**Background**

Rack UPSs of 2U height need their stored energy renewed every three to five years. Users want to do this themselves, with the UPS still running on mains. We need a plug-in replacement battery cartridge: one unit that slides into the UPS's front bay, closes it and plugs in. The same unit is fitted at first build. Volume is 50,000 a year.

**Goals**

- 24 V nominal and at least 380 Wh nominal.
- Deliver 48 A at the UPS's full load, and 55 A in the last minutes, at 21 V.
- Make itself safe if the plug is shorted or one cell fails.
- One person swaps it with a screwdriver. Mass is at most 13.5 kg.
- A 350 N pull on a jammed cartridge leaves no visible set.
- Factory cost is at most USD 90.

**Constraints**

- Bay: 218 mm wide, 71 mm high, 340 mm deep behind the chassis face.
- Closing face: 216 x 80 mm, with the bay's floor 5.5 mm above its lower edge. The chassis pattern has six 3.2 mm holes and four edge notches. Three sheet-metal screws of the UPS also fasten into this face.
- The bezel leaves 15 mm in front of the closing face. Plug and leads have a recess to the right of it.
- The plug must mate with the UPS's SB50 connector: two-pole, genderless, 50 A, yellow key.
- The charger floats at 27.2 to 27.6 V and cannot be changed.
- Bought energy cells must have a second source. Parts up to 1.5 mm over catalogue size in any direction must still fit.
- The UPS draws air through the front: at least 600 mm² open, but no opening that passes a 6 mm rod.
- Bare live metal stays at least 3 mm from the cartridge's own metalwork.
- Indoor rack, 0 to 40 °C. In transit the cartridge may lie upside down for some minutes, and nothing may shift.

## Design

## What the bay and the current ask for

At the 13.5 kg limit the cartridge weighs 132 N and slides with about 40 N (friction 0.3). The 350 N pull is therefore the jam case, and it sizes the front. The 71 mm of height decides which batteries fit. The 48 to 55 A decides fuses and leads.

Sizes below are in mm: x from the centre line, y back from the front plate's face, z up from the plate's lower edge.

## Which batteries fit under 71 mm

| Option | Result |
|---|---|
| Lithium iron phosphate, 8 cells | Suits the charger, but needs balancing and a protection board for 55 A; loses on the USD 90 aim |
| Two 12 V 18 Ah lead-acid blocks | Smallest side about 76; too high any way up |
| Four 12 V 7 Ah blocks | 4 x 12 x 7 = 336 Wh; under 380 |
| **Four 12 V 9 Ah blocks, 151 x 65 x 94** | 432 Wh, sold by many makers |

Upright, a block is 94 high, so the blocks lie on their broad sides. Sealed blocks hold their acid in a glass mat and allow this. The stack is skid 1, floor 2, tape 1, block 65 and label 0.1, or 69.1. An oversize block makes it 70.6.

Four blocks in one file would be 4 x 94 = 376 long, against 340. Two by two takes 302 plus gaps.

All lids face right, so each column has its own 9.5 mm channel for terminals, fuse and leads. Lids facing each other would need the same room (two fuses with pads, 18.8) and would put both strings' terminals face to face.

## Two strings, each with its own fuse

Each column is a 24 V string: front block, fuse, rear block. A single fuse at the plug would let a healthy string feed a failed one unprotected.

At 35 A, each fuse carries 24 A (69 %) at full load and 27.5 A (79 %) at the end. If one string drops out, the other sees 48 to 55 A (137 to 157 %) and its fuse opens, though slowly.

Each string has its own pair of 12 AWG leads, and the strings meet only in the plug's crimp barrels. One thicker pair would need two splices in the tray and wider bends. There is no room for those: the bushings' tails end 7 in front of the right front block, and 4 if it sits against its stop. The leads therefore run on into the right channel before they turn.

## A thin tray that locates large blocks

| Tray | Result |
|---|---|
| Moulded plastic | For the bending stiffness of 2 mm steel it needs about 4.5 times the thickness, or 9; the bay leaves about 3.6 a side, sliding play included |
| 3 mm steel | About 120,000 mm² x 3 x 7.85 g/cm³ = 2.8 kg; half as much again as 2 mm, and it uses up all of the 13.5 kg |
| 1.52 mm steel | Saves 0.5 kg, but yields at the handle's slot from about 300 N; the pull is 350 |
| **2 mm galvanised steel** | Fits, and needs no paint indoors |

The blocks cannot simply be wedged between the walls, because an oversize one would crush a fuse. Tabs turned up from the floor stop them first. Each place is 95.9 wide, and the channels stay 9.5 wide for the 9.4 of fuse and pad. Front tabs hold the blocks behind y 12, so the leads can cross behind the front wall. A rib 3 high parts the rows.

Two foam tapes hold each block down. Upside down they carry 2.6 x 9.81 / (2 x 19 x 120) = 0.006 MPa.

Four pressed skids, 1 deep, carry the tray on the bay's floor.

## A pull that presses instead of peels

A lip riveted to the outside of the plate would peel its rivets. Instead the handle comes from inside: its lip passes through a slot in the tray's front wall and a window in the plate, and its back bears on the wall's inner face.

With the pull high behind the lip, at z 49.1, the back levers on the slot's edge at z 41 against rivets at z 35. The four rivets share 350 x (14.1 / 6 - 1) = about 470 N, or 118 N each on average.

The lip stands 13.5 out, which leaves 11.5 for the fingertips and, with its label, 1.4 to the bezel. It is meant for drawing the cartridge out; a second hand takes the weight.

## A front that closes, breathes and seats

The plate is 1.21 thick. Its right edge is folded back 11 to stiffen the strip beside the bushing holes, where the tray has no wall. This flange enters the bay, so it runs only from z 27, above the bay's floor, to z 74, below its roof. A bend relief at each end lets the face stay flat beyond it, and the plate can seat on the chassis. The face runs up to 80 over its whole width; a corner cut down to the flange would leave a 2.5 gap under the roof. A ramp lanced from the tray's side wall leads the bay's mouth over the flange's rear edge.

Forty 4.8 holes give 724 mm² above the tray's front wall.

## Pieces, materials and processes

At 50,000 a year progressive dies pay for the sheet parts. Rivets join them, because welding would burn off the zinc.

| Piece | Material | Process, and what it asks |
|---|---|---|
| Pan | Galvanised steel DX51D, 2 | Progressive die; one thickness, burrs inside |
| Front plate | DX51D, 1.21 | Progressive die; bend reliefs, drawn collars |
| Handle | DX51D, 2 | Progressive die, tumbled; two bends |
| Tapes, fuse pads | Acrylic foam | Steel-rule die; rounded corners |
| Labels | PET film | Steel-rule die; rounded corners on the blocks' labels |

Bought: blocks, fuses, push-on receptacles, SB50 housing with springs, contacts, right-angle bushings, leads, ties, rivets, pull cord and ferrule. The cord is hitched through the housing's eye, so unplugging does not load the crimps.

Two bought push-on caps for the plug, 2 thick in front, come with each cartridge. One covers its plug until it is plugged in; the other goes on the old cartridge's plug. The model leaves them off, to show the plug ready to mate.

## Order of assembly

1. Rivet the pan's rear corners.
2. Pass the handle through from inside and rivet it; its rivet heads are sunk flush.
3. Rivet on the plate and stick on the handle label.
4. Fit the harness, its plug capped, snap in the bushings and tie the leads.
5. Lay the tapes.
6. Dress each block with label, receptacles and, in front, its fuse. Lower the blocks in, rear before front in each column.

## Check against the brief

| Target | Verdict |
|---|---|
| 24 V, 380 Wh | Met: 432 Wh |
| 48 A | To be tested: plug rated 50 A, fuses at 69 %; heating of the push-on receptacles at 24 A is open |
| 55 A, last minutes | To be tested: 10 % over the plug's rating; its maker must also approve 55 A for those minutes |
| Safe on a short or failed cell | Missed: a shorted cell alone may open no fuse, and float then puts 2.5 V on each of the string's other 11 cells, which can overheat and vent. Each block needs a thermal cut-out that breaks its string and stays open; trip point, rating, room and cost have to be worked out. A shorted plug loads both fuses; their breaking capacity has to be checked against the blocks' short-circuit current. Also to be tested: opening time at 137 % and lead temperature |
| Swap with a screwdriver | Met: retaining screws, one plug |
| 13.5 kg | Met: blocks 4 x 2.6 = 10.4, steel 2.1 and the rest about 0.2 make 12.7 kg; a block may weigh up to 2.8 |
| 350 N pull | Not shown yet: DX51D guarantees no yield strength, so a grade that does must be chosen and the estimate redone. So far, in 1.52 steel the slot's corners and the handle's ends would yield locally from about 300 N; at 2 mm they hold at least 300 x 2 / 1.52 = 395 N. The first samples get a pull test |
| USD 90 | Not costed, and quotes are needed before release; served by lead-acid blocks, catalogue parts and unpainted coil steel |
| Bay 218 x 71 x 340 | Met: 216 wide, 70.6 high with an oversize block, 331.7 deep |
| Closing face and fixings | Met: 216 x 80, with all its fixings |
| 15 under the bezel | Met: 13.6, at the handle's label |
| SB50 mate, charger | Mate met: two-pole SB50, yellow key. Float met at 25 °C: 27.2 to 27.6 V / 12 = 2.27 to 2.30 V a cell, for 2.25 to 2.30. At 40 °C it is up to 0.05 V too high, which the block makers would have to approve |
| Cells 1.5 oversize | Met: 95.9 for 95.5, the tightest way |
| 600 mm² of air, no 6 mm rod | Met: 724 mm²; widest opening 5.2, at the notches |
| Live metal 3 from metalwork | Met in the tray: 3.8, left blocks' terminals to the steel tabs beside them. Met at the loose plug with its cap on: the contacts end only 1.5 behind the plug's face, and the cap makes it 1.5 + 2 = 3.5 |
| 0 to 40 °C | To be tested: block life at 40 °C. It about halves with every 10 °C, so five years at 25 °C become under two; longer-lived blocks must be found, or the buyer asked how long 40 °C lasts |
| Upside down | To be tested on aged tape |

Other weak spots:

- The finger gap is still tight for bare fingers and too small for gloves. The bezel leaves no room for more; if a grip trial fails, the buyer must be asked for a deeper one.
- The old cartridge's plug is covered only if the user puts the second cap on it. A cap tethered to the plug has to be worked out.
- About 3 mm of each block tab stays bare at its root.
- The 35 A fuse is bought in brown, its standard's colour for 35 A; blue would stand for 60 A. Incoming fuses are also checked by their marking, because 60 A would not protect 12 AWG.
- Webs between vents are 1.55, and beside the edge fixings 1.4. Both are thin for piercing.
- On a bench the cartridge rests on the plate's edge and its rear skids, about 1 degree nose up.

## A shorted cell still goes unnoticed

The thermal cut-outs asked for above are not in the model that follows, and they hold up its release.

design.py (build123d, millimetres) builds the pieces and their assembly, and ends with product, the parts list, where each made piece names the folder of its shop programs. Its other words: bodies: what moves as one, the first standing still; joins: how the copies of a body hold; flexible: thin and springy; cables: drawn only; order: each copy with the way it comes from, and how far; stands: false if it is held, hung or bolted down; mounted: what a wall, door or bench holds; part_of: the larger machine; in_place: wound, tied or threaded where it sits; carries: the load of its use; yearly: how many are made in a year; spec: the ratings, loads, sizes and flows of such a product; tools: tool points with their payload.

FILE: design.py
"""Replacement battery cartridge for a 2U rack UPS: 24 V, 18 Ah, four lead-acid blocks in a steel tray."""
from math import asin, cos, degrees, radians, sin

from build123d import *


# Tray: x from the centre line, y from the plate's face, z from the floor
T, PLATE_T = 2, 1.21  # pan and handle, front plate; in 1.52 the handle and its slot would yield under the pull
R = 1.25  # inside the bends
BEND = R + T  # from a wall's outer face to the start of its bend
CORNER = 1.5
RIVET_HOLE, WIDE_HOLE = 3.2, 3.5  # the wider one, at the pan's corners, takes up the scatter of the bends

# Front plate
PLATE_W, PLATE_H, RETURN_DEPTH = 216, 80, 11
RETURN_Z, RETURN_TOP, RELIEF_W, RELIEF_L = 27, 74, 2, 3.5  # the return flange enters the bay, so it ends above the bay's floor and below its roof, at bend reliefs
VENT_D, VENT_PITCH, VENT_COLUMNS, VENT_X, VENT_Z = 4.8, 6.35, 10, 44.6, 64.5
COLLAR_D, COLLAR_H, COLLAR_XS = 3.3, 1.2, (-81.5, 0, 81.5)  # plain collars, in which the UPS's sheet-metal screws form their thread
FIXING_D = 3.2
FIXINGS = [(x, PLATE_H - 3) for x in (-87, 0, 87)] + [(x, 3) for x in (-71, 0, 97)]
NOTCH_W = 5.2
NOTCHES = [(x, PLATE_H - 3) for x in (-70, 70)] + [(x, 2) for x in (-84.3, 84.3)]  # centres of their round ends
WINDOW_W, WINDOW_BOTTOM, WINDOW_TOP = 142, 41, 51.7
BUSH_X, BUSH_ZS, BUSH_HOLE, BUSH_FLATS = 96, (59.8, 37.6), 15.9, 14.3  # 5/8 in strain-relief hole with two flats
WALL_RIVETS = [(84, 45), (0, 55.2), (0, 20.4)]
LEFT_RIVET = (-95.6, 45)
EAR_RIVET = (101, 72.2)
FRONT_RIVETS = [*WALL_RIVETS, LEFT_RIVET, EAR_RIVET]

# Pan. It slides on the bay's floor; the plate's lower rim and its fixings hang below that, in front of the chassis
PAN_LEFT, PAN_RIGHT, PAN_REAR, PAN_Z, WALL_TOP = -PLATE_W / 2, PLATE_W / 2 - PLATE_T, 331.1, 6.5, 53.5
FLOOR, WALL_Y = PAN_Z + T, PLATE_T + T  # inner faces of floor and front wall
END_HALF, FRONT_TOP = 88.6, 58.8  # front and rear wall
FLANGE_Z, FRONT_FLANGE_X, REAR_FLANGE_X = 13, 89.2, 74  # corner flanges
REAR_RIVETS, SINK_D = [(x, 44) for x in (-81.3, 81.3)], 5  # their heads are sunk flush on the blocks' side
EAR_X, EAR_REAR, EAR_Z, EAR_TOP, EAR_CLIP = 97.5, 15, 65.5, 75.5, 5.5  # the ear's flange is clipped to pass the upper bushing
SLOT_W = 138.3  # behind the plate's window; the handle's lip passes through it from inside
RAMP_L, RAMP_W, RAMP_Z = 14, 10, RETURN_Z + 10  # lanced from the right wall, it leads the bay's mouth onto the plate's return flange
RAMP_Y, RAMP_RISE = RETURN_DEPTH + 1 + RAMP_L, degrees(asin(PLATE_T / RAMP_L))  # its root and slope
SKID_L, SKID_W, SKID_H = 86, 7, 1
RIB_L, RIB_W, RIB_H = 184, 2.3, 3  # cross rib between the rows
RIB_ROUND = 0.4  # corner radius of a rib's top, by its width
TAB_H, TAB_CUT, TAB_WINDOW = 10, 2, 14.1  # locating tabs, the cut round them and the opening that they leave

# Handle: its lip stands through the window in pan and plate, and its back bears on the inside of the pan's front wall
HANDLE_W, HANDLE_TOP, HANDLE_OUT, LIP_H, LIP_R = 137.5, 51.1, 13.5, 9.4, 1
BACK_FOOT, HANDLE_RIVETS = 26, [(x, 35) for x in (-51, -17, 17, 51)]  # their heads are sunk flush under the plate
SUNK_REAR, SUNK_FRONT = ([Pos(x, y, z) * Rot(90, 0, 0) for x, z in places] for y, places in ((PAN_REAR - 2 * T, REAR_RIVETS), (PLATE_T, HANDLE_RIVETS)))

# Blocks, lying on their sides
BLOCK_L, BLOCK_W, BLOCK_H, LID_H, FOOT_H, BLOCK_R = 151, 65, 94, 14.5, 2.5, 2.5
SOLE_L, SOLE_W, SOLE_H, SOLE_INSET = 12, 9, 0.4, 5  # low pads at the corners of the foot
COLUMNS, ROWS = (-105.7, -0.3), (15, 173)  # foot and front end of each block
LIDS = [x + BLOCK_H for x in COLUMNS]
SKID_YS, RIB_Y = (70, 258), (ROWS[0] + BLOCK_L + ROWS[1]) / 2
FOOT_PLAY, LID_PLAY, END_PLAY = 0.3, 1.6, 3  # a block 2 % over size goes in, and meets a tab before a fuse, terminal or lead is pinched
TABS = [*[(x + LID_PLAY, y + 65, 0, 70) for x in LIDS for y in ROWS],  # middle of the face, the way it backs in degrees, and length
        *[(COLUMNS[1] - FOOT_PLAY, y + along, 180, 16) for y in ROWS for along in (15, 137)],
        *[(x + BLOCK_H / 2, ROWS[0] - END_PLAY, 270, 50) for x in COLUMNS]]
TAPE_L, TAPE_W, TAPE_T, TAPE_PITCH = 120, 19, 1, 42
BLOCK_Z = FLOOR + TAPE_T
FILM, PATCH_R = 0.1, 1
LABEL, RECYCLING_LABEL, HANDLE_LABEL_W = (69, 134), (54, 147), 121
LABEL_X, RECYCLING_LABEL_X = 40, 50.5
BLADE_W, BLADE_T, BLADE_L = 6.35, 0.8, 11  # quick-connect tab, 250 series
POST_END, POST_PITCH, POST_H, POST_LIFT = 11.5, 47, 3, 6  # from the rear end, apart, off the lid, degrees

# Harness
WIRE_D, CORD_D = 3.9, 3.6  # 12 AWG lead, braided pull cord
COVER_L, COVER_W, COVER_T, COVER_SEAT, COVER_MOUTH = 26, 10.5, 6, 8, 7  # receptacles: outside, depth for the tab and for the lead
FUSE_W, FUSE_L, FUSE_T = 29.2, 21.6, 8.9  # blade fuse, sizes of ISO 8820-3 type E
FUSE_BLADE_W, FUSE_BLADE_L, FUSE_PITCH = 8, 12.7, 16.3
FUSE_Y, FUSE_ZS = 38.5, (51.5, 49.5)  # stuck on the front blocks' lids
PAD, PAD_T, SLEEVE_L = 19, 0.5, 24
BUSH_HEAD, BUSH_HEAD_FLATS, BUSH_HEAD_H, BUSH_TAIL, BUSH_OUTLET = 19, 17, 11, 8, 5.5
FERRULE_L, FERRULE_WALL, STRAND = 13, 0.5, 2.8  # the crimp squeezes each strand of the cord to this

# Plug: a catalogue SB50 connector, genderless like its mate in the UPS. x from the rear face
PLUG_L, BODY_L, PLUG_W, PLUG_H, POLE_PITCH = 48, 33, 37, 16, 19
PLUG_R, CORE_R, LEAD_IN = 2, 0.8, 0.6
NOSE_W, NOSE_Z, HOOD_OUTER, HOOD_W, HOOD_Z, HOOD_EDGE = 13.5, -6.5, 36.4, 32.9, 6.65, 0.8
KEY_W, KEY_PLAY, SLIT = 2.4, 0.8, 0.3  # key and troughs leave only this slit between the poles
MOUTH_W, MOUTH_H, MOUTH_Z = 10.4, 9.6, 0.8
PASSAGE_FLOOR, PASSAGE_ROOF, SHOULDER = -5.1, 1, 27.5
EYE_D, EYE_X, EYE_RECESS = 4.5, 6.5, (7.5, 2.5)
SCREW_D, SCREW_X, SPINE_SLOTS = 3.6, 25.6, ((17, 10, 2.8), (30.2, 2.8, 4.4))  # a slot's place, length and width
STAKE_X, STAKE_PITCH, STAKE = 18, 8, (5.5, 1.6, 0.8)  # dents beside the springs' roots: length, width, depth
BARREL_X, BARREL_D, BARREL_BORE, TONGUE_W = 16.5, 7.1, 4.7, 7.2  # each barrel is crimped on two 12 AWG conductors
TONGUE = [(SHOULDER, PASSAGE_ROOF), (33.5, PASSAGE_ROOF), (38.5, -0.5), (42, 1), (46.5, -1.2),  # shank, dip, crest and nose
          (46.5, -2.15), (44.3, -2.15), (44.3, -1.15), (41.5, -1.15), (38.5, -2.3), (33.5, -1.3), (SHOULDER, -1.3)]  # hook and underside
SPRING_T, SPRING_R, LEAF_W, ROOT_X, ROOT_L = 0.61, 2.5, 9.6, 14.2, 7.5
LEAF = [(ROOT_L + 0.5, 0), (16.5, 5), (5.65, 20)]  # length and slope of root, leaf and tip as fitted; free, the tip stands 1.3 higher

POLES = (-POLE_PITCH / 2, POLE_PITCH / 2)  # plus, minus
ON, UNDER = (Align.CENTER, Align.CENTER, Align.MIN), (Align.CENTER, Align.CENTER, Align.MAX)
ALONG = (Align.MIN, Align.CENTER, Align.CENTER)


def strip(points, t=T, r=R):
    """Section of a bent sheet, from the corners of its middle line."""
    with BuildSketch() as section:
        with BuildLine():
            FilletPolyline(points, radius=r + t / 2)
        trace(line_width=t)
    return section.sketch


def walk(start, *legs):
    """Corners of a line, from the length and direction of each leg."""
    points = [start]
    for length, angle in legs:
        x, z = points[-1]
        points.append((x + length * cos(radians(angle)), z + length * sin(radians(angle))))
    return points


def emboss(length, width, height):
    """The room under a pressed rib with walls at 45 degrees, standing on z = 0."""
    with BuildPart() as rib:
        with BuildSketch():
            RectangleRounded(length + 2 * height, width + 2 * height, height + RIB_ROUND * width)
        extrude(amount=height, taper=45)
    return rib.part


def flatted(diameter, flats):
    """A circle with two flats."""
    with BuildSketch() as outline:
        Circle(diameter / 2)
        Rectangle(flats, diameter, mode=Mode.INTERSECT)
    return outline.sketch


def edges_at(part, axis, *points):
    """The straight edge along an axis that lies nearest to each point."""
    along = part.edges().filter_by(axis)
    return [along.sort_by_distance(point)[0] for point in points]


def make_tab(length):
    """A tab turned up from the pan's floor; its face looks toward -x."""
    with BuildPart() as tab:
        with BuildSketch(Plane.XZ):
            add(strip([(T / 2, PAN_Z + TAB_H), (T / 2, PAN_Z + T / 2), (BEND + TAB_CUT, PAN_Z + T / 2)]))
        extrude(amount=length / 2, both=True)
    return tab.part


def make_pan():
    left, right, mid, face, back = PAN_LEFT + T / 2, PAN_RIGHT - T / 2, PAN_Z + T / 2, PLATE_T + T / 2, PAN_REAR - T / 2  # middle planes
    front, rear = PLATE_T + BEND, PAN_REAR - T - BEND  # where the corner flanges leave the side walls
    with BuildPart() as pan:
        with BuildSketch(Plane.XZ.offset(-rear)):  # floor and side walls
            add(strip([(left, WALL_TOP), (left, mid), (right, mid), (right, WALL_TOP)]))
        extrude(amount=rear - front)
        with BuildSketch(Plane.YZ):  # front and rear wall
            add(strip([(face, FRONT_TOP), (face, mid), (back, mid), (back, WALL_TOP)]))
        extrude(amount=END_HALF, both=True)
        with BuildSketch(Plane.XY.offset(FLANGE_Z)):  # corner flanges
            add(strip([(left, front + T), (left, face), (-FRONT_FLANGE_X, face)]))
            for side, tip in ((left, -REAR_FLANGE_X), (right, REAR_FLANGE_X)):
                add(strip([(side, rear - T), (side, back - T), (tip, back - T)]))
        extrude(amount=WALL_TOP - FLANGE_Z)
        with Locations((right, (front + EAR_REAR) / 2, WALL_TOP)):  # ear of the right wall
            Box(T, EAR_REAR - front, EAR_Z - WALL_TOP, align=ON)
        with BuildSketch(Plane.XY.offset(EAR_Z)):
            add(strip([(right, EAR_REAR), (right, face), (EAR_X, face)]))
        extrude(amount=EAR_TOP - EAR_Z)
        chamfer(edges_at(pan, Axis.Y, (EAR_X, PLATE_T, EAR_Z)), EAR_CLIP)
        corners = [(s * END_HALF, y, z) for s in (-1, 1) for y, z in ((PLATE_T, FRONT_TOP), (PAN_REAR, WALL_TOP))]
        corners += [(x, y, z) for x, y in ((-FRONT_FLANGE_X, PLATE_T), (-REAR_FLANGE_X, rear), (REAR_FLANGE_X, rear)) for z in (FLANGE_Z, WALL_TOP)]
        fillet(edges_at(pan, Axis.Y, *corners, (EAR_X, PLATE_T, EAR_TOP)), CORNER)
        fillet(edges_at(pan, Axis.X, (right, EAR_REAR, EAR_TOP), (right, EAR_REAR, WALL_TOP)), CORNER)

        # Pressed skids and cross rib
        skid, rib = emboss(SKID_L, SKID_W, SKID_H), emboss(RIB_L, RIB_W, RIB_H)
        for depth, mode in ((0, Mode.ADD), (T, Mode.SUBTRACT)):
            with Locations([(x + BLOCK_H / 2, y, PAN_Z + depth) for x in COLUMNS for y in SKID_YS]):
                add(skid, rotation=(180, 0, 90), mode=mode)
            with Locations((0, RIB_Y, FLOOR - depth)):
                add(rib, mode=mode)

        # Tabs at the blocks' lids, the right column's feet and the front row's ends, and the ramp
        for x, y, turn, length in TABS:
            with Locations(Pos(x, y) * Rot(0, 0, turn)):
                with Locations((BEND + TAB_CUT - TAB_WINDOW / 2, 0, PAN_Z)):
                    Box(TAB_WINDOW, length + 2 * TAB_CUT, T, align=ON, mode=Mode.SUBTRACT)
                add(make_tab(length))
        with Locations((right, RAMP_Y - RAMP_L / 2, RAMP_Z)):
            Box(T, RAMP_L, RAMP_W, mode=Mode.SUBTRACT)
        with BuildSketch(Plane.XY.offset(RAMP_Z)):
            add(strip([(right, RAMP_Y + T), *walk((right, RAMP_Y), (RAMP_L, RAMP_RISE - 90))]))
        extrude(amount=RAMP_W / 2, both=True)

        with BuildSketch(Plane.XZ.offset(-PLATE_T)):
            with Locations((0, (WINDOW_BOTTOM + WINDOW_TOP) / 2)):
                RectangleRounded(SLOT_W, WINDOW_TOP - WINDOW_BOTTOM, R)
        extrude(amount=-T, mode=Mode.SUBTRACT)
        for y, d, places in ((PLATE_T, RIVET_HOLE, [*WALL_RIVETS, EAR_RIVET]), (PLATE_T, WIDE_HOLE, [LEFT_RIVET]), (PAN_REAR - T, WIDE_HOLE, REAR_RIVETS)):
            with Locations([(x, y, z) for x, z in places]):
                Cylinder(d / 2, T, rotation=(-90, 0, 0), align=ON, mode=Mode.SUBTRACT)
        with Locations(SUNK_REAR + SUNK_FRONT):
            CounterSinkHole(RIVET_HOLE / 2, SINK_D / 2, T, counter_sink_angle=90)
    return pan.part


def make_front_plate():
    half = PLATE_W / 2
    with BuildPart() as plate:
        with BuildSketch(Plane.XY.offset(RETURN_Z)):  # face and return flange
            add(strip([(-half, PLATE_T / 2), (half - PLATE_T / 2, PLATE_T / 2), (half - PLATE_T / 2, RETURN_DEPTH)], PLATE_T))
        extrude(amount=RETURN_TOP - RETURN_Z)
        for z, height in ((0, RETURN_Z), (RETURN_TOP, PLATE_H - RETURN_TOP)):  # below and above the flange the face is flat, and seats on the chassis
            with Locations((0, PLATE_T / 2, z)):
                Box(PLATE_W, PLATE_T, height, align=ON)
        with Locations([(x, PLATE_T, VENT_Z) for x in COLLAR_XS]):
            Cylinder((COLLAR_D + PLATE_T) / 2, COLLAR_H, rotation=(-90, 0, 0), align=ON)
        with BuildSketch(Plane.XZ):
            with Locations((-VENT_X, VENT_Z), (VENT_X, VENT_Z)):
                with GridLocations(VENT_PITCH, VENT_PITCH, VENT_COLUMNS, 2):
                    Circle(VENT_D / 2)
            with Locations([(x, VENT_Z) for x in COLLAR_XS]):
                Circle(COLLAR_D / 2)
            with Locations(FIXINGS):
                Circle(FIXING_D / 2)
            with Locations(FRONT_RIVETS):
                Circle(RIVET_HOLE / 2)
            for x, z in NOTCHES:
                SlotCenterPoint((x, PLATE_H if z > PLATE_H / 2 else 0), (x, z), NOTCH_W)
            with Locations((half, RETURN_Z - RELIEF_W / 2), (half, RETURN_TOP + RELIEF_W / 2)):
                SlotOverall(2 * RELIEF_L, RELIEF_W)
            with Locations((0, (WINDOW_BOTTOM + WINDOW_TOP) / 2)):
                RectangleRounded(WINDOW_W, WINDOW_TOP - WINDOW_BOTTOM, PLATE_T / 2)
            with Locations([(BUSH_X, z) for z in BUSH_ZS]):
                add(flatted(BUSH_HOLE, BUSH_FLATS))
        extrude(amount=-PLATE_T - COLLAR_H, mode=Mode.SUBTRACT)
        corners = [(-half, 0), (-half, PLATE_H), (half, PLATE_H), (half, RETURN_TOP + RELIEF_W), (half, RETURN_Z - RELIEF_W), (half, 0)]
        fillet(edges_at(plate, Axis.Y, *[(x, 0, z) for x, z in corners]), CORNER)
        fillet(edges_at(plate, Axis.X, (half, RETURN_DEPTH, RETURN_Z), (half, RETURN_DEPTH, RETURN_TOP)), CORNER)
        mouths = plate.edges().filter_by(GeomType.CIRCLE).group_by(Axis.Y)[0]
        fillet([mouth for mouth in mouths if abs(mouth.radius - COLLAR_D / 2) < 0.01], PLATE_T / 2)
    return plate.part


def make_handle():
    lip, web, back = T / 2 - HANDLE_OUT, HANDLE_TOP - T / 2, WALL_Y + T / 2  # middle planes
    with BuildPart() as handle:
        with BuildSketch(Plane.YZ):
            add(strip([(lip, HANDLE_TOP - LIP_H), (lip, web), (back, web), (back, BACK_FOOT)]))
        extrude(amount=HANDLE_W / 2, both=True)
        fillet([edge for edge in handle.edges().filter_by(Axis.Y) if edge.center().Z < HANDLE_TOP - 2 * BEND], LIP_R)
        with Locations([(x, WALL_Y, z) for x, z in HANDLE_RIVETS]):
            Cylinder(RIVET_HOLE / 2, T, rotation=(-90, 0, 0), align=ON, mode=Mode.SUBTRACT)
    return handle.part


def make_patch(width, length, thickness):
    """A die-cut label, tape or pad."""
    with BuildPart() as patch:
        with BuildSketch():
            RectangleRounded(width, length, PATCH_R)
        extrude(amount=thickness)
    return patch.part


def make_block_label():
    return make_patch(*LABEL, FILM)


def make_recycling_label():
    return make_patch(*RECYCLING_LABEL, FILM)


def make_block_tape():
    return make_patch(TAPE_W, TAPE_L, TAPE_T)


def make_fuse_pad():
    return make_patch(PAD, PAD, PAD_T)


def make_handle_label():
    top, front = HANDLE_TOP + FILM / 2, -HANDLE_OUT - FILM / 2
    with BuildPart() as label:
        with BuildSketch(Plane.YZ):
            add(strip([(0, top), (front, top), (front, HANDLE_TOP - LIP_H)], FILM, BEND))
        extrude(amount=HANDLE_LABEL_W / 2, both=True)
    return label.part


# Bought parts. A terminal's frame: x along the tab to its tip, z across its thickness.
TERMINALS = [Pos(BLOCK_H + POST_H, BLOCK_L - POST_END, (BLOCK_W + s * POST_PITCH) / 2) * Rot(0, 0, POST_LIFT - 90) * Rot(-90, 0, 0)
             for s in (-1, 1)]  # plus, minus


def make_block():
    with BuildPart() as block:
        lid = BLOCK_H - LID_H
        for start, end, inset in ((SOLE_H, FOOT_H, 0.5), (FOOT_H, lid - 0.8, 0), (lid - 0.8, lid, 0.8), (lid, BLOCK_H, 0)):  # foot, case, seam, lid
            with BuildSketch(Plane.YZ.offset(start)):
                with Locations((BLOCK_L / 2, BLOCK_W / 2)):
                    RectangleRounded(BLOCK_L - 2 * inset, BLOCK_W - 2 * inset, BLOCK_R - inset)
            extrude(amount=end - start)
        fillet(block.faces().sort_by(Axis.X)[0].edges() + block.faces().sort_by(Axis.X)[-1].edges(), 1)
        with BuildSketch(Plane.YZ):
            with Locations((BLOCK_L / 2, BLOCK_W / 2)):
                with GridLocations(BLOCK_L - SOLE_L - 2 * SOLE_INSET, BLOCK_W - SOLE_W - 2 * SOLE_INSET, 2, 2):
                    RectangleRounded(SOLE_L, SOLE_W, 1)
        extrude(amount=SOLE_H)
        with BuildSketch(Plane.YZ.offset(BLOCK_H)):  # seam of the valve cover
            with Locations((BLOCK_L / 2, BLOCK_W / 2)):
                RectangleRounded(140, 20, 3)
                RectangleRounded(139, 19, 2.5, mode=Mode.SUBTRACT)
        extrude(amount=-0.8, mode=Mode.SUBTRACT)
        with Locations(TERMINALS):
            Box(BLADE_L, BLADE_W, BLADE_T, align=ALONG)
            with Locations((0, 0, BLADE_T / 2)):
                Box(BLADE_T, BLADE_W, POST_H + 1, align=UNDER)
    return block.part


def make_receptacle(length, blade_w, seat):
    """Insulated push-on receptacle: the tab enters at x = 0, the lead at the far end."""
    with BuildPart() as receptacle:
        Box(length, COVER_W, COVER_T, align=ALONG)
        fillet(receptacle.edges().filter_by(Axis.X), 0.6)
        Box(seat, blade_w, BLADE_T - 0.04, align=ALONG, mode=Mode.SUBTRACT)
        with Locations((length - COVER_MOUTH, 0, 0)):
            Box(COVER_MOUTH, COVER_W - 1.6, COVER_T - 1.6, align=ALONG, mode=Mode.SUBTRACT)
    return receptacle.part


def make_fuse():
    with BuildPart() as fuse:
        Box(FUSE_L - 3, FUSE_W, FUSE_T, align=(Align.MAX, Align.CENTER, Align.CENTER))
        with Locations((-FUSE_L, 0, 0)):
            Box(3, FUSE_W - 2, FUSE_T - 2, align=ALONG)
        fillet(fuse.edges().filter_by(Axis.X), 1.5)
        with GridLocations(0, FUSE_PITCH, 1, 2):
            Box(FUSE_BLADE_L, FUSE_BLADE_W, BLADE_T, align=ALONG)
    return fuse.part

def make_bushing():
    """Right-angle strain relief for two leads: the head seats on z = 0, the leads leave toward +x."""
    with BuildPart() as bushing:
        with BuildSketch():
            add(flatted(BUSH_HEAD, BUSH_HEAD_FLATS))
        extrude(amount=BUSH_HEAD_H)
        fillet(bushing.edges().filter_by(Axis.Z), 4)
        fillet(bushing.faces().sort_by(Axis.Z)[-1].edges(), 2)
        with BuildSketch(Plane.XZ):  # neck, and the barb that snaps behind the plate
            neck = BUSH_HOLE / 2 - 0.1
            Polygon((0, 0), (0, -BUSH_TAIL), (neck - 0.8, -BUSH_TAIL), (neck + 0.6, -PLATE_T - 0.1), (neck, -PLATE_T - 0.1), (neck, 0), align=None)
        revolve(axis=Axis.Z)
        with GridLocations(BUSH_FLATS - 0.2 + BUSH_HOLE, 0, 2, 1):
            Box(BUSH_HOLE, BUSH_HEAD, BUSH_TAIL, align=UNDER, mode=Mode.SUBTRACT)
        with BuildLine(Plane.XZ) as way:
            FilletPolyline((0, -BUSH_TAIL), (0, BUSH_OUTLET), (BUSH_HEAD, BUSH_OUTLET), radius=WIRE_D)
        with BuildSketch(Plane.XY.offset(-BUSH_TAIL)):
            SlotCenterToCenter(WIRE_D, WIRE_D, rotation=90)
        sweep(path=way.line, mode=Mode.SUBTRACT)
        Box(BUSH_HOLE, 0.6, BUSH_TAIL, align=UNDER, mode=Mode.SUBTRACT)  # split between the halves
    return bushing.part


def make_plug_housing():
    nose_l, recess_w, recess_h = PLUG_L - BODY_L, *EYE_RECESS
    face, on_floor, lying = Plane.YZ.offset(BODY_L), (Align.CENTER, Align.MIN), (Align.MIN, Align.CENTER, Align.MIN)
    with BuildPart() as housing:
        with BuildSketch(Plane.YZ):
            RectangleRounded(PLUG_W, PLUG_H, PLUG_R)
        extrude(amount=BODY_L)
        with BuildSketch(face) as hood:  # it takes the mate's nose
            with Locations((0, HOOD_EDGE)):
                Rectangle(HOOD_OUTER, PLUG_H / 2 - HOOD_EDGE, align=on_floor)
            fillet(hood.vertices().group_by(Axis.Y)[-1], PLUG_R)
            RectangleRounded(HOOD_W, HOOD_Z, CORE_R, align=on_floor, mode=Mode.SUBTRACT)
            with Locations((-KEY_W / 2, SLIT / 2)):  # voltage key
                Rectangle(KEY_W, HOOD_Z, align=on_floor)
        extrude(amount=nose_l)
        with BuildSketch(face) as nose:  # a trough for each contact, and the step that leaves room for this key only
            with Locations([(y, NOSE_Z) for y in POLES]):
                Rectangle(NOSE_W, -NOSE_Z - SLIT / 2, align=on_floor)
            fillet(nose.vertices().group_by(Axis.Y)[0], CORE_R)
            with Locations((KEY_W / 2 + KEY_PLAY, NOSE_Z / 2)):
                Rectangle(KEY_W, -NOSE_Z / 2 - SLIT / 2, align=on_floor)
        extrude(amount=nose_l)
        chamfer(housing.edges().group_by(Axis.X)[-1], LEAD_IN)

        with BuildSketch(Plane.YZ):  # wire entries
            with Locations([(y, MOUTH_Z) for y in POLES]):
                RectangleRounded(MOUTH_W, MOUTH_H, CORE_R)
        extrude(amount=SHOULDER, mode=Mode.SUBTRACT)
        with Locations([(ROOT_X, y, PASSAGE_FLOOR) for y in POLES]):  # each spring's seat, and the passage for it and the tongue
            Box(ROOT_L, LEAF_W, SPRING_T, align=lying, mode=Mode.SUBTRACT)
            with Locations((ROOT_L, 0)):
                Box(PLUG_L, MOUTH_W, PASSAGE_ROOF - PASSAGE_FLOOR, align=lying, mode=Mode.SUBTRACT)
        with BuildSketch():  # the cord's eye and groove, and the openings along the spine
            with Locations((EYE_X, 0), (-EYE_D / 5, 0)):
                Circle(EYE_D / 2)
            with Locations((SCREW_X, 0)):
                Circle(SCREW_D / 2)
            for x, length, width in SPINE_SLOTS:
                with Locations((x, 0)):
                    RectangleRounded(length, width, CORE_R)
        extrude(amount=PLUG_H / 2, both=True, mode=Mode.SUBTRACT)
        with BuildSketch(Plane.XY.offset(PLUG_H / 2), -Plane.XY.offset(-PLUG_H / 2)):  # the cord lies in these
            SlotCenterToCenter(2 * EYE_X, recess_w)
        extrude(amount=-recess_h, mode=Mode.SUBTRACT)
        with BuildSketch(Plane.XY.offset(-PLUG_H / 2)):
            with Locations([(STAKE_X, y + s * STAKE_PITCH / 2) for y in POLES for s in (-1, 1)]):
                SlotOverall(*STAKE[:2])
        extrude(amount=STAKE[2], mode=Mode.SUBTRACT)
    return housing.part


def make_leaf_spring():
    with BuildPart() as spring:
        with BuildSketch(Plane.XZ):
            add(strip(walk((ROOT_X, PASSAGE_FLOOR + SPRING_T / 2), *LEAF), SPRING_T, SPRING_R))
        extrude(amount=LEAF_W / 2, both=True)
    return spring.part


def make_contact():
    with BuildPart() as contact:
        with BuildSketch(Plane.XZ) as tongue:
            Polygon(*TONGUE[::-1], align=None)
            fillet([tongue.vertices().sort_by_distance(point)[0] for point in TONGUE[1:4]], 3)
        extrude(amount=TONGUE_W / 2, both=True)
        with Locations(Plane.YZ.offset(BARREL_X) * Pos(0, MOUTH_Z)):
            Cylinder(BARREL_D / 2, SHOULDER - BARREL_X, align=ON)
            Cylinder(BARREL_BORE / 2, SHOULDER - BARREL_X - 2, align=ON, mode=Mode.SUBTRACT)
    return contact.part


def make_cable_tie():
    """Drawn round two leads that run along y, one over the other; the head is on top."""
    with BuildPart() as tie:
        with BuildSketch(Plane.XZ):
            SlotCenterToCenter(WIRE_D, WIRE_D + 2, rotation=90)
            SlotCenterToCenter(WIRE_D, WIRE_D, rotation=90, mode=Mode.SUBTRACT)
        extrude(amount=1.25, both=True)
        with Locations((0, 0, WIRE_D + 0.1)):
            Box(5, 4.7, 3.6, align=ON)
    return tie.part


def make_ferrule():
    with BuildPart() as ferrule:
        with BuildSketch():
            SlotCenterToCenter(STRAND, STRAND + 2 * FERRULE_WALL)
            SlotCenterToCenter(STRAND, STRAND, mode=Mode.SUBTRACT)
        extrude(amount=FERRULE_L)
    return ferrule.part


def make_rivet(grip, sunk=False):
    """Rivet 3 mm as set, with a round or a countersunk head."""
    with BuildPart() as rivet:
        with BuildSketch(Plane.XZ):
            with BuildLine():
                Polyline((1.5, 1.5 - SINK_D / 2), (1.5, -grip), (2.65, -grip))
                RadiusArc((2.65, -grip), (0, -grip - 1.8), 2.85)
                if sunk:
                    Polyline((0, -grip - 1.8), (0, 0), (SINK_D / 2, 0), (1.5, 1.5 - SINK_D / 2))
                else:
                    Line((0, -grip - 1.8), (0, 1.8))
                    RadiusArc((0, 1.8), (2.65, 0), 2.85)
                    Polyline((2.65, 0), (1.5, 0), (1.5, 1.5 - SINK_D / 2))
            make_face()
        revolve(axis=Axis.Z)
    return rivet.part


# Places
BLOCKS = [Pos(x, y, BLOCK_Z) for x in COLUMNS for y in ROWS]  # left front, left rear, right front, right rear
COVERS = [block * terminal * Pos(BLADE_L - COVER_SEAT, 0, 0) for block in BLOCKS for terminal in TERMINALS]
FUSES = [Pos(x + PAD_T + FUSE_T / 2, FUSE_Y + FUSE_L, z) * Rot(0, 0, 90) * Rot(90, 0, 0) for x, z in zip(LIDS, FUSE_ZS)]
SLEEVES = [fuse * Pos(1, s * FUSE_PITCH / 2, 0) for fuse in FUSES for s in (-1, 1)]
BUSHINGS = [Pos(BUSH_X, 0, z) * Rot(90, 0, 0) for z in BUSH_ZS]  # red, black
RUN_X, RUN_Y, RUN_Z = 4.7, 8.5, 28  # the main leads' run: off the lids, behind the front wall, height
RUN_START, RUN_R = 55, 14  # where it straightens beside the lids, and its turn in between the columns
TIE_Y, TIE_XS = 85, (42, 24)  # one tie between the columns, two under the handle
TIES = [Pos(LIDS[0] + RUN_X, TIE_Y, RUN_Z)] + [Pos(x, RUN_Y, RUN_Z) * Rot(0, 0, 90) for x in TIE_XS]
PLUG = Pos(130.5, -40, 29.05) * Rot(0, 0, 37) * Rot(0, 14, 0) * Rot(-86, 0, 0)
CONTACTS = [PLUG * Pos(0, y, 0) for y in POLES]
FERRULE = Location(Plane(origin=(123.5, -66, 9.5), x_dir=(8, -3.6, 0), z_dir=(3.6, 8, 9)))


def on(place, point, direction=(1, 0, 0)):
    """A point and a direction that are given in a piece's frame."""
    return Axis(point, direction).located(place)


def cable(d, finish, course):
    """A cable along points; those that bring no direction take that of a smooth curve."""
    points = [stop.position if isinstance(stop, Axis) else Vector(stop) for stop in course]
    legs = [(b - a) / (b - a).length ** 2 for a, b in zip(points, points[1:])]
    ways = [stop.direction if isinstance(stop, Axis) else (a + b).normalized() for stop, a, b in zip(course, [legs[0], *legs], [*legs, legs[-1]])]
    return {"d": d, "finish": finish, "through": [["tray", list(point), list(way)] for point, way in zip(points, ways)]}


def out_of(sleeve):
    return [on(sleeve, (x, 0, 0)) for x in (SLEEVE_L - COVER_MOUTH, SLEEVE_L)]


def into(cover):
    return [on(cover, (x, 0, 0), BACK) for x in (COVER_L, COVER_L - COVER_MOUTH)]


def main_lead(pole, side, outside, inside, cover):
    """From a plug contact through its bushing to a block; side is 1 for the upper lead of a pair."""
    y, bush = side * WIRE_D / 2, BUSHINGS[pole]
    crimp = [on(CONTACTS[pole], (x, -y, MOUTH_Z), BACK) for x in (BARREL_X, 1)]
    grip = [on(bush, (x, y, BUSH_OUTLET), BACK) for x in (BUSH_HEAD_FLATS / 2, WIRE_D)]
    grip += [on(bush, (0, y, z), (0, 0, -1)) for z in (BUSH_OUTLET - WIRE_D, -BUSH_TAIL)]
    return cable(WIRE_D, (RED, BLACK)[pole], crimp + outside + grip + inside + into(cover))


# Each column is one string: plug plus, front block, fuse, rear block
RED, BLACK, BACK, REARWARD = "#b0202c plastic", "black plastic", (-1, 0, 0), (0, 1, 0)
OUTER, INNER = ([x + RUN_X + s * WIRE_D / 2 for x in LIDS] for s in (1, -1))
RED_Z, BLACK_Z = RUN_Z + WIRE_D / 2, RUN_Z - WIRE_D / 2
RED_RUN = [[*[Axis((lid + RUN_X, y, RED_Z), REARWARD) for y in (RUN_START, TIE_Y)], (x + 0.3, 99, RED_Z - 1), (x + 0.3, 111, 21)] for lid, x in zip(LIDS, OUTER)]
BLACK_RUN = [[*[Axis((lid + RUN_X, y, BLACK_Z), REARWARD) for y in (RUN_START, TIE_Y)], (x, 99, BLACK_Z), (x, 125, BLACK_Z), (x, 180, RED_Z), (x, 235, 48)] for lid, x in zip(LIDS, INNER)]
RED_CROSS, BLACK_CROSS = ([*[Axis((x, RUN_Y, z), BACK) for x in (57, *TIE_XS, LIDS[0] + RUN_X + RUN_R)],
                           Axis((LIDS[0] + RUN_X, RUN_Y + RUN_R, z), REARWARD)] for z in (RED_Z, BLACK_Z))
# The left string's leads loop down beside the right front block's lid and cross below the bushings, where no block can pinch them
RED_LOOP = [(97.5, 18.5, 53), (100, 22.5, 44.5), (102.5, 21.5, 33), (99, 13, 22.5), (89.5, 7.5, 20), (76.5, 7.5, 23)]
BLACK_LOOP = [Axis((97, 19, 36), REARWARD), (97.5, 28.5, 31.5), (99, 31.5, 23), (100.5, 29, 16),
              Axis((101.5, 19, 11), (0, -1, 0)), (97.5, 10, 11), Axis((89, 6.5, 11.5), BACK), (74.5, 7, 17.5)]
LEADS = [
    main_lead(0, 1, [(126.5, -45, 47), (125.9, -45, 55), (125.4, -39, 65), (124.6, -27, 70), (120, -15, 69), (113.5, -8, 65)],
              [(99, 22.5, 54.5), (100, 25, 50), (101.5, 33, 35), (100.5, 41, 31), *RED_RUN[1]], COVERS[4]),
    main_lead(0, -1, [(123.5, -46, 42), (120, -46, 52.5), (119.3, -40, 62), (120.5, -29, 66.5), (119, -17, 65), (114.5, -9, 61)],
              [*RED_LOOP, *RED_CROSS, *RED_RUN[0]], COVERS[0]),
    main_lead(1, 1, [(118, -45, 30.5), (114.5, -36, 39.5), (114, -20, 42.5), (112, -10, 42)],
              [(97, 22, 40), (97.5, 30.5, 35.5), (97.5, 41, 27.5), *BLACK_RUN[1]], COVERS[7]),
    main_lead(1, -1, [(116, -47, 26), (112, -38, 35), (112.8, -22, 37.5), (111.5, -11, 37)],
              [*BLACK_LOOP, *BLACK_CROSS, *BLACK_RUN[0]], COVERS[3]),
    *[cable(WIRE_D, BLACK, out_of(SLEEVES[2 * i + 1]) + into(COVERS[4 * i + 1])) for i in (0, 1)],
    *[cable(WIRE_D, RED, out_of(SLEEVES[2 * i]) + [(x + 0.3, 160, 41), (x + 0.3, 230, RUN_Z)] + into(COVERS[4 * i + 2])) for i, x in enumerate(OUTER)],
]

HITCH = [(-8, 4, -6.5), (-3.5, 0.5, -6.5), (1, 0, -7.7), (5, 0, -7.7), (EYE_X, 0, -4), (EYE_X, 0, 4), (5, 0, 7.7), (0, 0, 7.6), (-1.5, 0, 4),
         (-2.5, 2, -1), (-3, 4, -6), (-3.5, 1, -10.5), (-5.5, -3, -8), (-6.5, -2.5, -3), (-8.5, 2, -3)]
LOOP = [(111, -87.5), (98.5, -99.5), (85.5, -104.5), (73, -100), (67.5, -86), (70.5, -72.5), (81, -64.5), (92, -62.5), (99.5, -58),
        (99, -51), (90, -50), (76.5, -57.5), (65, -73.5), (63.3, -93), (71, -106), (85, -109.5), (102.5, -103), (116, -89)]
CORD = cable(CORD_D, "white fabric", [
    *[on(FERRULE, (STRAND / 2, 0, z), (0, 0, 1)) for z in (FERRULE_L / 2, FERRULE_L)],
    *[on(PLUG, point).position for point in HITCH],
    *[on(FERRULE, (-STRAND / 2, 0, z), (0, 0, -1)) for z in (FERRULE_L, 0)],
    (118, -74, 3.2), *[(x, y, CORD_D / 2) for x, y in LOOP], (121.5, -75, 3.2),
    *[on(FERRULE, (STRAND / 2, 0, z), (0, 0, 1)) for z in (0, FERRULE_L / 2 - 1)]])

if __name__ == "__main__":
    block, label, tape, pad = make_block(), make_block_label(), make_block_tape(), make_fuse_pad()
    rivet, sunk_rivet = make_rivet(PLATE_T + T), make_rivet(2 * T, sunk=True)
    cover, sleeve = make_receptacle(COVER_L, BLADE_W, COVER_SEAT), make_receptacle(SLEEVE_L, FUSE_BLADE_W, FUSE_BLADE_L - 1)
    fuse, bushing, tie, contact, spring = make_fuse(), make_bushing(), make_cable_tie(), make_contact(), make_leaf_spring()
    assembly = Compound(children=[
        make_pan(),  # Pan-1
        make_front_plate(),  # Front plate-1
        make_handle(),  # Handle-1
        make_handle_label(),  # Handle label-1
        *[Pos(x, 0, z) * Rot(90, 0, 0) * rivet for x, z in FRONT_RIVETS],  # Rivet
        *[place * sunk_rivet for place in SUNK_FRONT],  # Handle rivet
        *[place * sunk_rivet for place in SUNK_REAR],  # Rear rivet
        *[place * Pos((BLOCK_H + s * TAPE_PITCH) / 2, BLOCK_L / 2, -TAPE_T) * tape for place in BLOCKS for s in (-1, 1)],  # Block tape
        *[place * block for place in BLOCKS],  # Block
        *[BLOCKS[i] * Pos(LABEL_X, BLOCK_L / 2, BLOCK_W) * label for i in (0, 1, 3)],  # Block label
        BLOCKS[2] * Pos(RECYCLING_LABEL_X, BLOCK_L / 2, BLOCK_W) * make_recycling_label(),  # Recycling label-1
        *[place * cover for place in COVERS],  # Block receptacle
        *[place * Pos(-FUSE_L / 2 + 1, 0, -FUSE_T / 2 - PAD_T) * pad for place in FUSES],  # Fuse pad
        *[place * fuse for place in FUSES],  # Fuse
        *[place * sleeve for place in SLEEVES],  # Fuse receptacle
        *[place * bushing for place in BUSHINGS],  # Strain relief bushing
        *[place * tie for place in TIES],  # Cable tie
        PLUG * make_plug_housing(),  # Plug housing-1
        *[place * spring for place in CONTACTS],  # Leaf spring
        *[place * contact for place in CONTACTS],  # Plug contact
        FERRULE * make_ferrule(),  # Ferrule-1
    ])


def copies(name, *numbers):
    return [f"{name}-{n}" for n in numbers]


def way(place, x=0, y=0, z=0):
    return list((place * Pos(x, y, z)).position - place.position)


STEEL = {"material": "galvanised steel DX51D", "finish": "#8e8e88 zinc steel"}
CONNECTOR = "SB50 battery connector housing with its springs, two-pole, 50 A 600 V, yellow key, cord eye"
SUNK_RIVET = {"bought": "countersunk rivet 3 x 8, head 5 x 90 degrees", "material": "steel", "finish": "nickel", "grams": 0.45, "set": True}
UP, FORWARD = [0, 0, 1], [0, -1, 0]
product = {
    "name": "UPS replacement battery cartridge, 24 V 18 Ah",
    "yearly": 50000,
    "part_of": "2U rack UPS",
    "stands": False, "mounted": ["Pan-1", "Front plate-1"],  # the pan lies on the floor of the UPS's bay, and the plate is screwed to its chassis
    "pieces": {
        "Pan": {"folder": "pan", **STEEL},
        "Front plate": {"folder": "front_plate", **STEEL},
        "Handle": {"folder": "handle", **STEEL},
        "Handle label": {"folder": "handle_label", "material": "PET", "finish": "#b4b0b6 plastic", "flexible": True},  # film, wrapped over the bend
        "Block label": {"folder": "block_label", "material": "PET", "finish": "white plastic"},
        "Recycling label": {"folder": "recycling_label", "material": "PET", "finish": "white plastic"},
        "Block tape": {"folder": "block_tape", "material": "foam", "finish": "#d8b84a foam"},  # tape and pad: acrylic foam, adhesive on both faces
        "Fuse pad": {"folder": "fuse_pad", "material": "foam", "finish": "#d8b84a foam"},
        "Plug housing": {"bought": CONNECTOR, "material": "PC V0", "finish": "#d2ac2e plastic", "grams": 16},
        "Leaf spring": {"bought": CONNECTOR, "material": "stainless spring steel 301", "finish": "stainless steel", "grams": 1.4, "flexible": True},
        "Plug contact": {"bought": "SB50 crimp contact, 8 AWG barrel, silver-plated copper", "material": "copper", "finish": "silver", "grams": 5},
        "Rivet": {"bought": "RIVET 3x3.21", "finish": "nickel"},
        "Handle rivet": SUNK_RIVET,
        "Rear rivet": SUNK_RIVET,
        # Blocks, receptacles and fuses are of several materials; one is named for each
        "Block": {"bought": "sealed lead-acid battery 12 V 9 Ah, 151 x 65 x 94, 6.35 mm tabs", "material": "ABS", "finish": "#3c3e3b plastic", "grams": 2600},
        "Block receptacle": {"bought": "insulated quick-connect terminal 6.35 x 0.8, 12 AWG", "material": "brass", "finish": "#b9bfa6 plastic", "grams": 2},
        "Fuse": {"bought": "large blade fuse 35 A 32 V, blades 8 x 0.8", "material": "PA6", "finish": "#6e4a32 plastic", "grams": 6},  # brown for 35 A; carries its half of the load and opens on the whole
        "Fuse receptacle": {"bought": "sleeved quick-connect terminal 8 x 0.8, 12 AWG", "material": "brass", "finish": "black plastic", "grams": 2},
        "Strain relief bushing": {"bought": "right-angle strain relief bushing, hole 15.9 x 14.3, two leads 3.9", "material": "PA6", "finish": "black plastic", "grams": 3},
        "Cable tie": {"bought": "cable tie 2.5 x 100, nylon, 80 N", "material": "PA6", "finish": "natural white nylon", "grams": 0.3, "flexible": True},
        "Ferrule": {"bought": "oval crimp sleeve for 3.5 mm cord", "material": "brass", "finish": "nickel", "grams": 0.8},
    },
    "bodies": {"tray": ["Pan-1"]},
    "joins": [
        *[[rivet, "Handle-1", "stake"] for rivet in copies("Handle rivet", 1, 2, 3, 4)],
        *[[rivet, "Pan-1", "stake"] for rivet in copies("Rear rivet", 1, 2)],
        ["Handle label-1", "Handle-1", "glue"], ["Recycling label-1", "Block-3", "glue"],
        *[[f"Block label-{i}", f"Block-{n}", "glue"] for i, n in enumerate((1, 2, 4), 1)],
        *[[f"Block tape-{i + 1}", other, "glue"] for i in range(8) for other in ("Pan-1", f"Block-{i // 2 + 1}")],
        # The receptacles are pushed on and grip their blades by their own spring
        *[[f"Block receptacle-{i + 1}", f"Block-{i // 2 + 1}", "press"] for i in range(8)],
        *[[f"Fuse receptacle-{i + 1}", f"Fuse-{i // 2 + 1}", "press"] for i in range(4)],
        *[[f"Fuse pad-{i}", other, "glue"] for i in (1, 2) for other in (f"Fuse-{i}", f"Block-{2 * i - 1}")],
        *[[f"Strain relief bushing-{i}", "Front plate-1", "snap"] for i in (1, 2)],
        *[[f"Leaf spring-{i}", f"Plug contact-{i}", "snap"] for i in (1, 2)],
    ],
    "cables": [*LEADS, CORD],  # the leads are crimped in contacts and receptacles, the cord in its ferrule; their bare ends are not drawn
    "order": [
        {"put": ["Pan-1"]},
        {"put": copies("Rear rivet", 1, 2), "from": FORWARD, "travel": 10},
        {"put": ["Handle-1"], "path": [[0, HANDLE_OUT + WALL_Y + 1, 0], [0, 0, PLATE_H]]},
        {"put": copies("Handle rivet", 1, 2, 3, 4), "from": FORWARD, "travel": 10},
        {"put": ["Front plate-1"], "from": FORWARD, "travel": 30},
        {"put": copies("Rivet", 1, 2, 3, 4, 5), "from": FORWARD, "travel": 10},
        {"put": ["Handle label-1"], "from": [0, -1, 0.2], "travel": 15},
        {"group": "plug", "steps": [
            {"put": ["Plug housing-1", *copies("Leaf spring", 1, 2)]},
            {"put": copies("Plug contact", 1, 2), "from": way(PLUG, -1), "travel": PLUG_L}]},
        # Plug, cord, leads and receptacles come as one harness, and the bushings are closed round its leads
        {"put": ["@plug"], "from": UP, "travel": 40},
        {"put": ["Ferrule-1"], "from": way(FERRULE, z=-1), "travel": 5},
        {"put": copies("Strain relief bushing", 1, 2), "from": FORWARD, "travel": 15},
        {"put": copies("Cable tie", 1, 2, 3), "in_place": "tied"},
        {"put": copies("Block tape", *range(1, 9)), "from": UP, "travel": 80},
        *[{"group": f"block {n}", "steps": [
            {"put": [f"Block-{n}"]},
            {"put": [sticker], "from": UP, "travel": 5},
            {"put": copies("Block receptacle", 2 * n - 1, 2 * n), "from": way(TERMINALS[0], 1), "travel": 10},
            *([{"put": [f"Fuse pad-{n // 2 + 1}"], "from": [1, 0, 0], "travel": 5},
               {"put": [f"Fuse-{n // 2 + 1}"], "from": [1, 0, 0], "travel": 15},
               {"put": copies("Fuse receptacle", n, n + 1), "from": [0, 1, 0], "travel": 15}] if n % 2 else [])]}
          for n, sticker in enumerate(("Block label-1", "Block label-2", "Recycling label-1", "Block label-3"), 1)],
        *[{"put": [f"@block {n}"], "from": UP, "travel": 80} for n in (2, 1, 4, 3)],
    ],
    "carries": [{"on": ["Handle-1"], "newtons": 350, "way": FORWARD}],  # nearly three times the cartridge's weight
    "spec": {"mates": [["Plug housing-1", "SB50 two-pole genderless battery plug 50 A"]],
             "size": [None, None, PLATE_H], "grams": 12500, "volts": 24, "watts": 980, "amps": {"Plug contact-1": 48, "Plug contact-2": 48},  # at the UPS's full output
             "swap": {"pull": FORWARD, "grip": "Handle-1", "tools": True},  # a screwdriver, for the UPS's own retaining screws
             "air": {"in": FORWARD, "watts": 45, "rise": 15}},
}
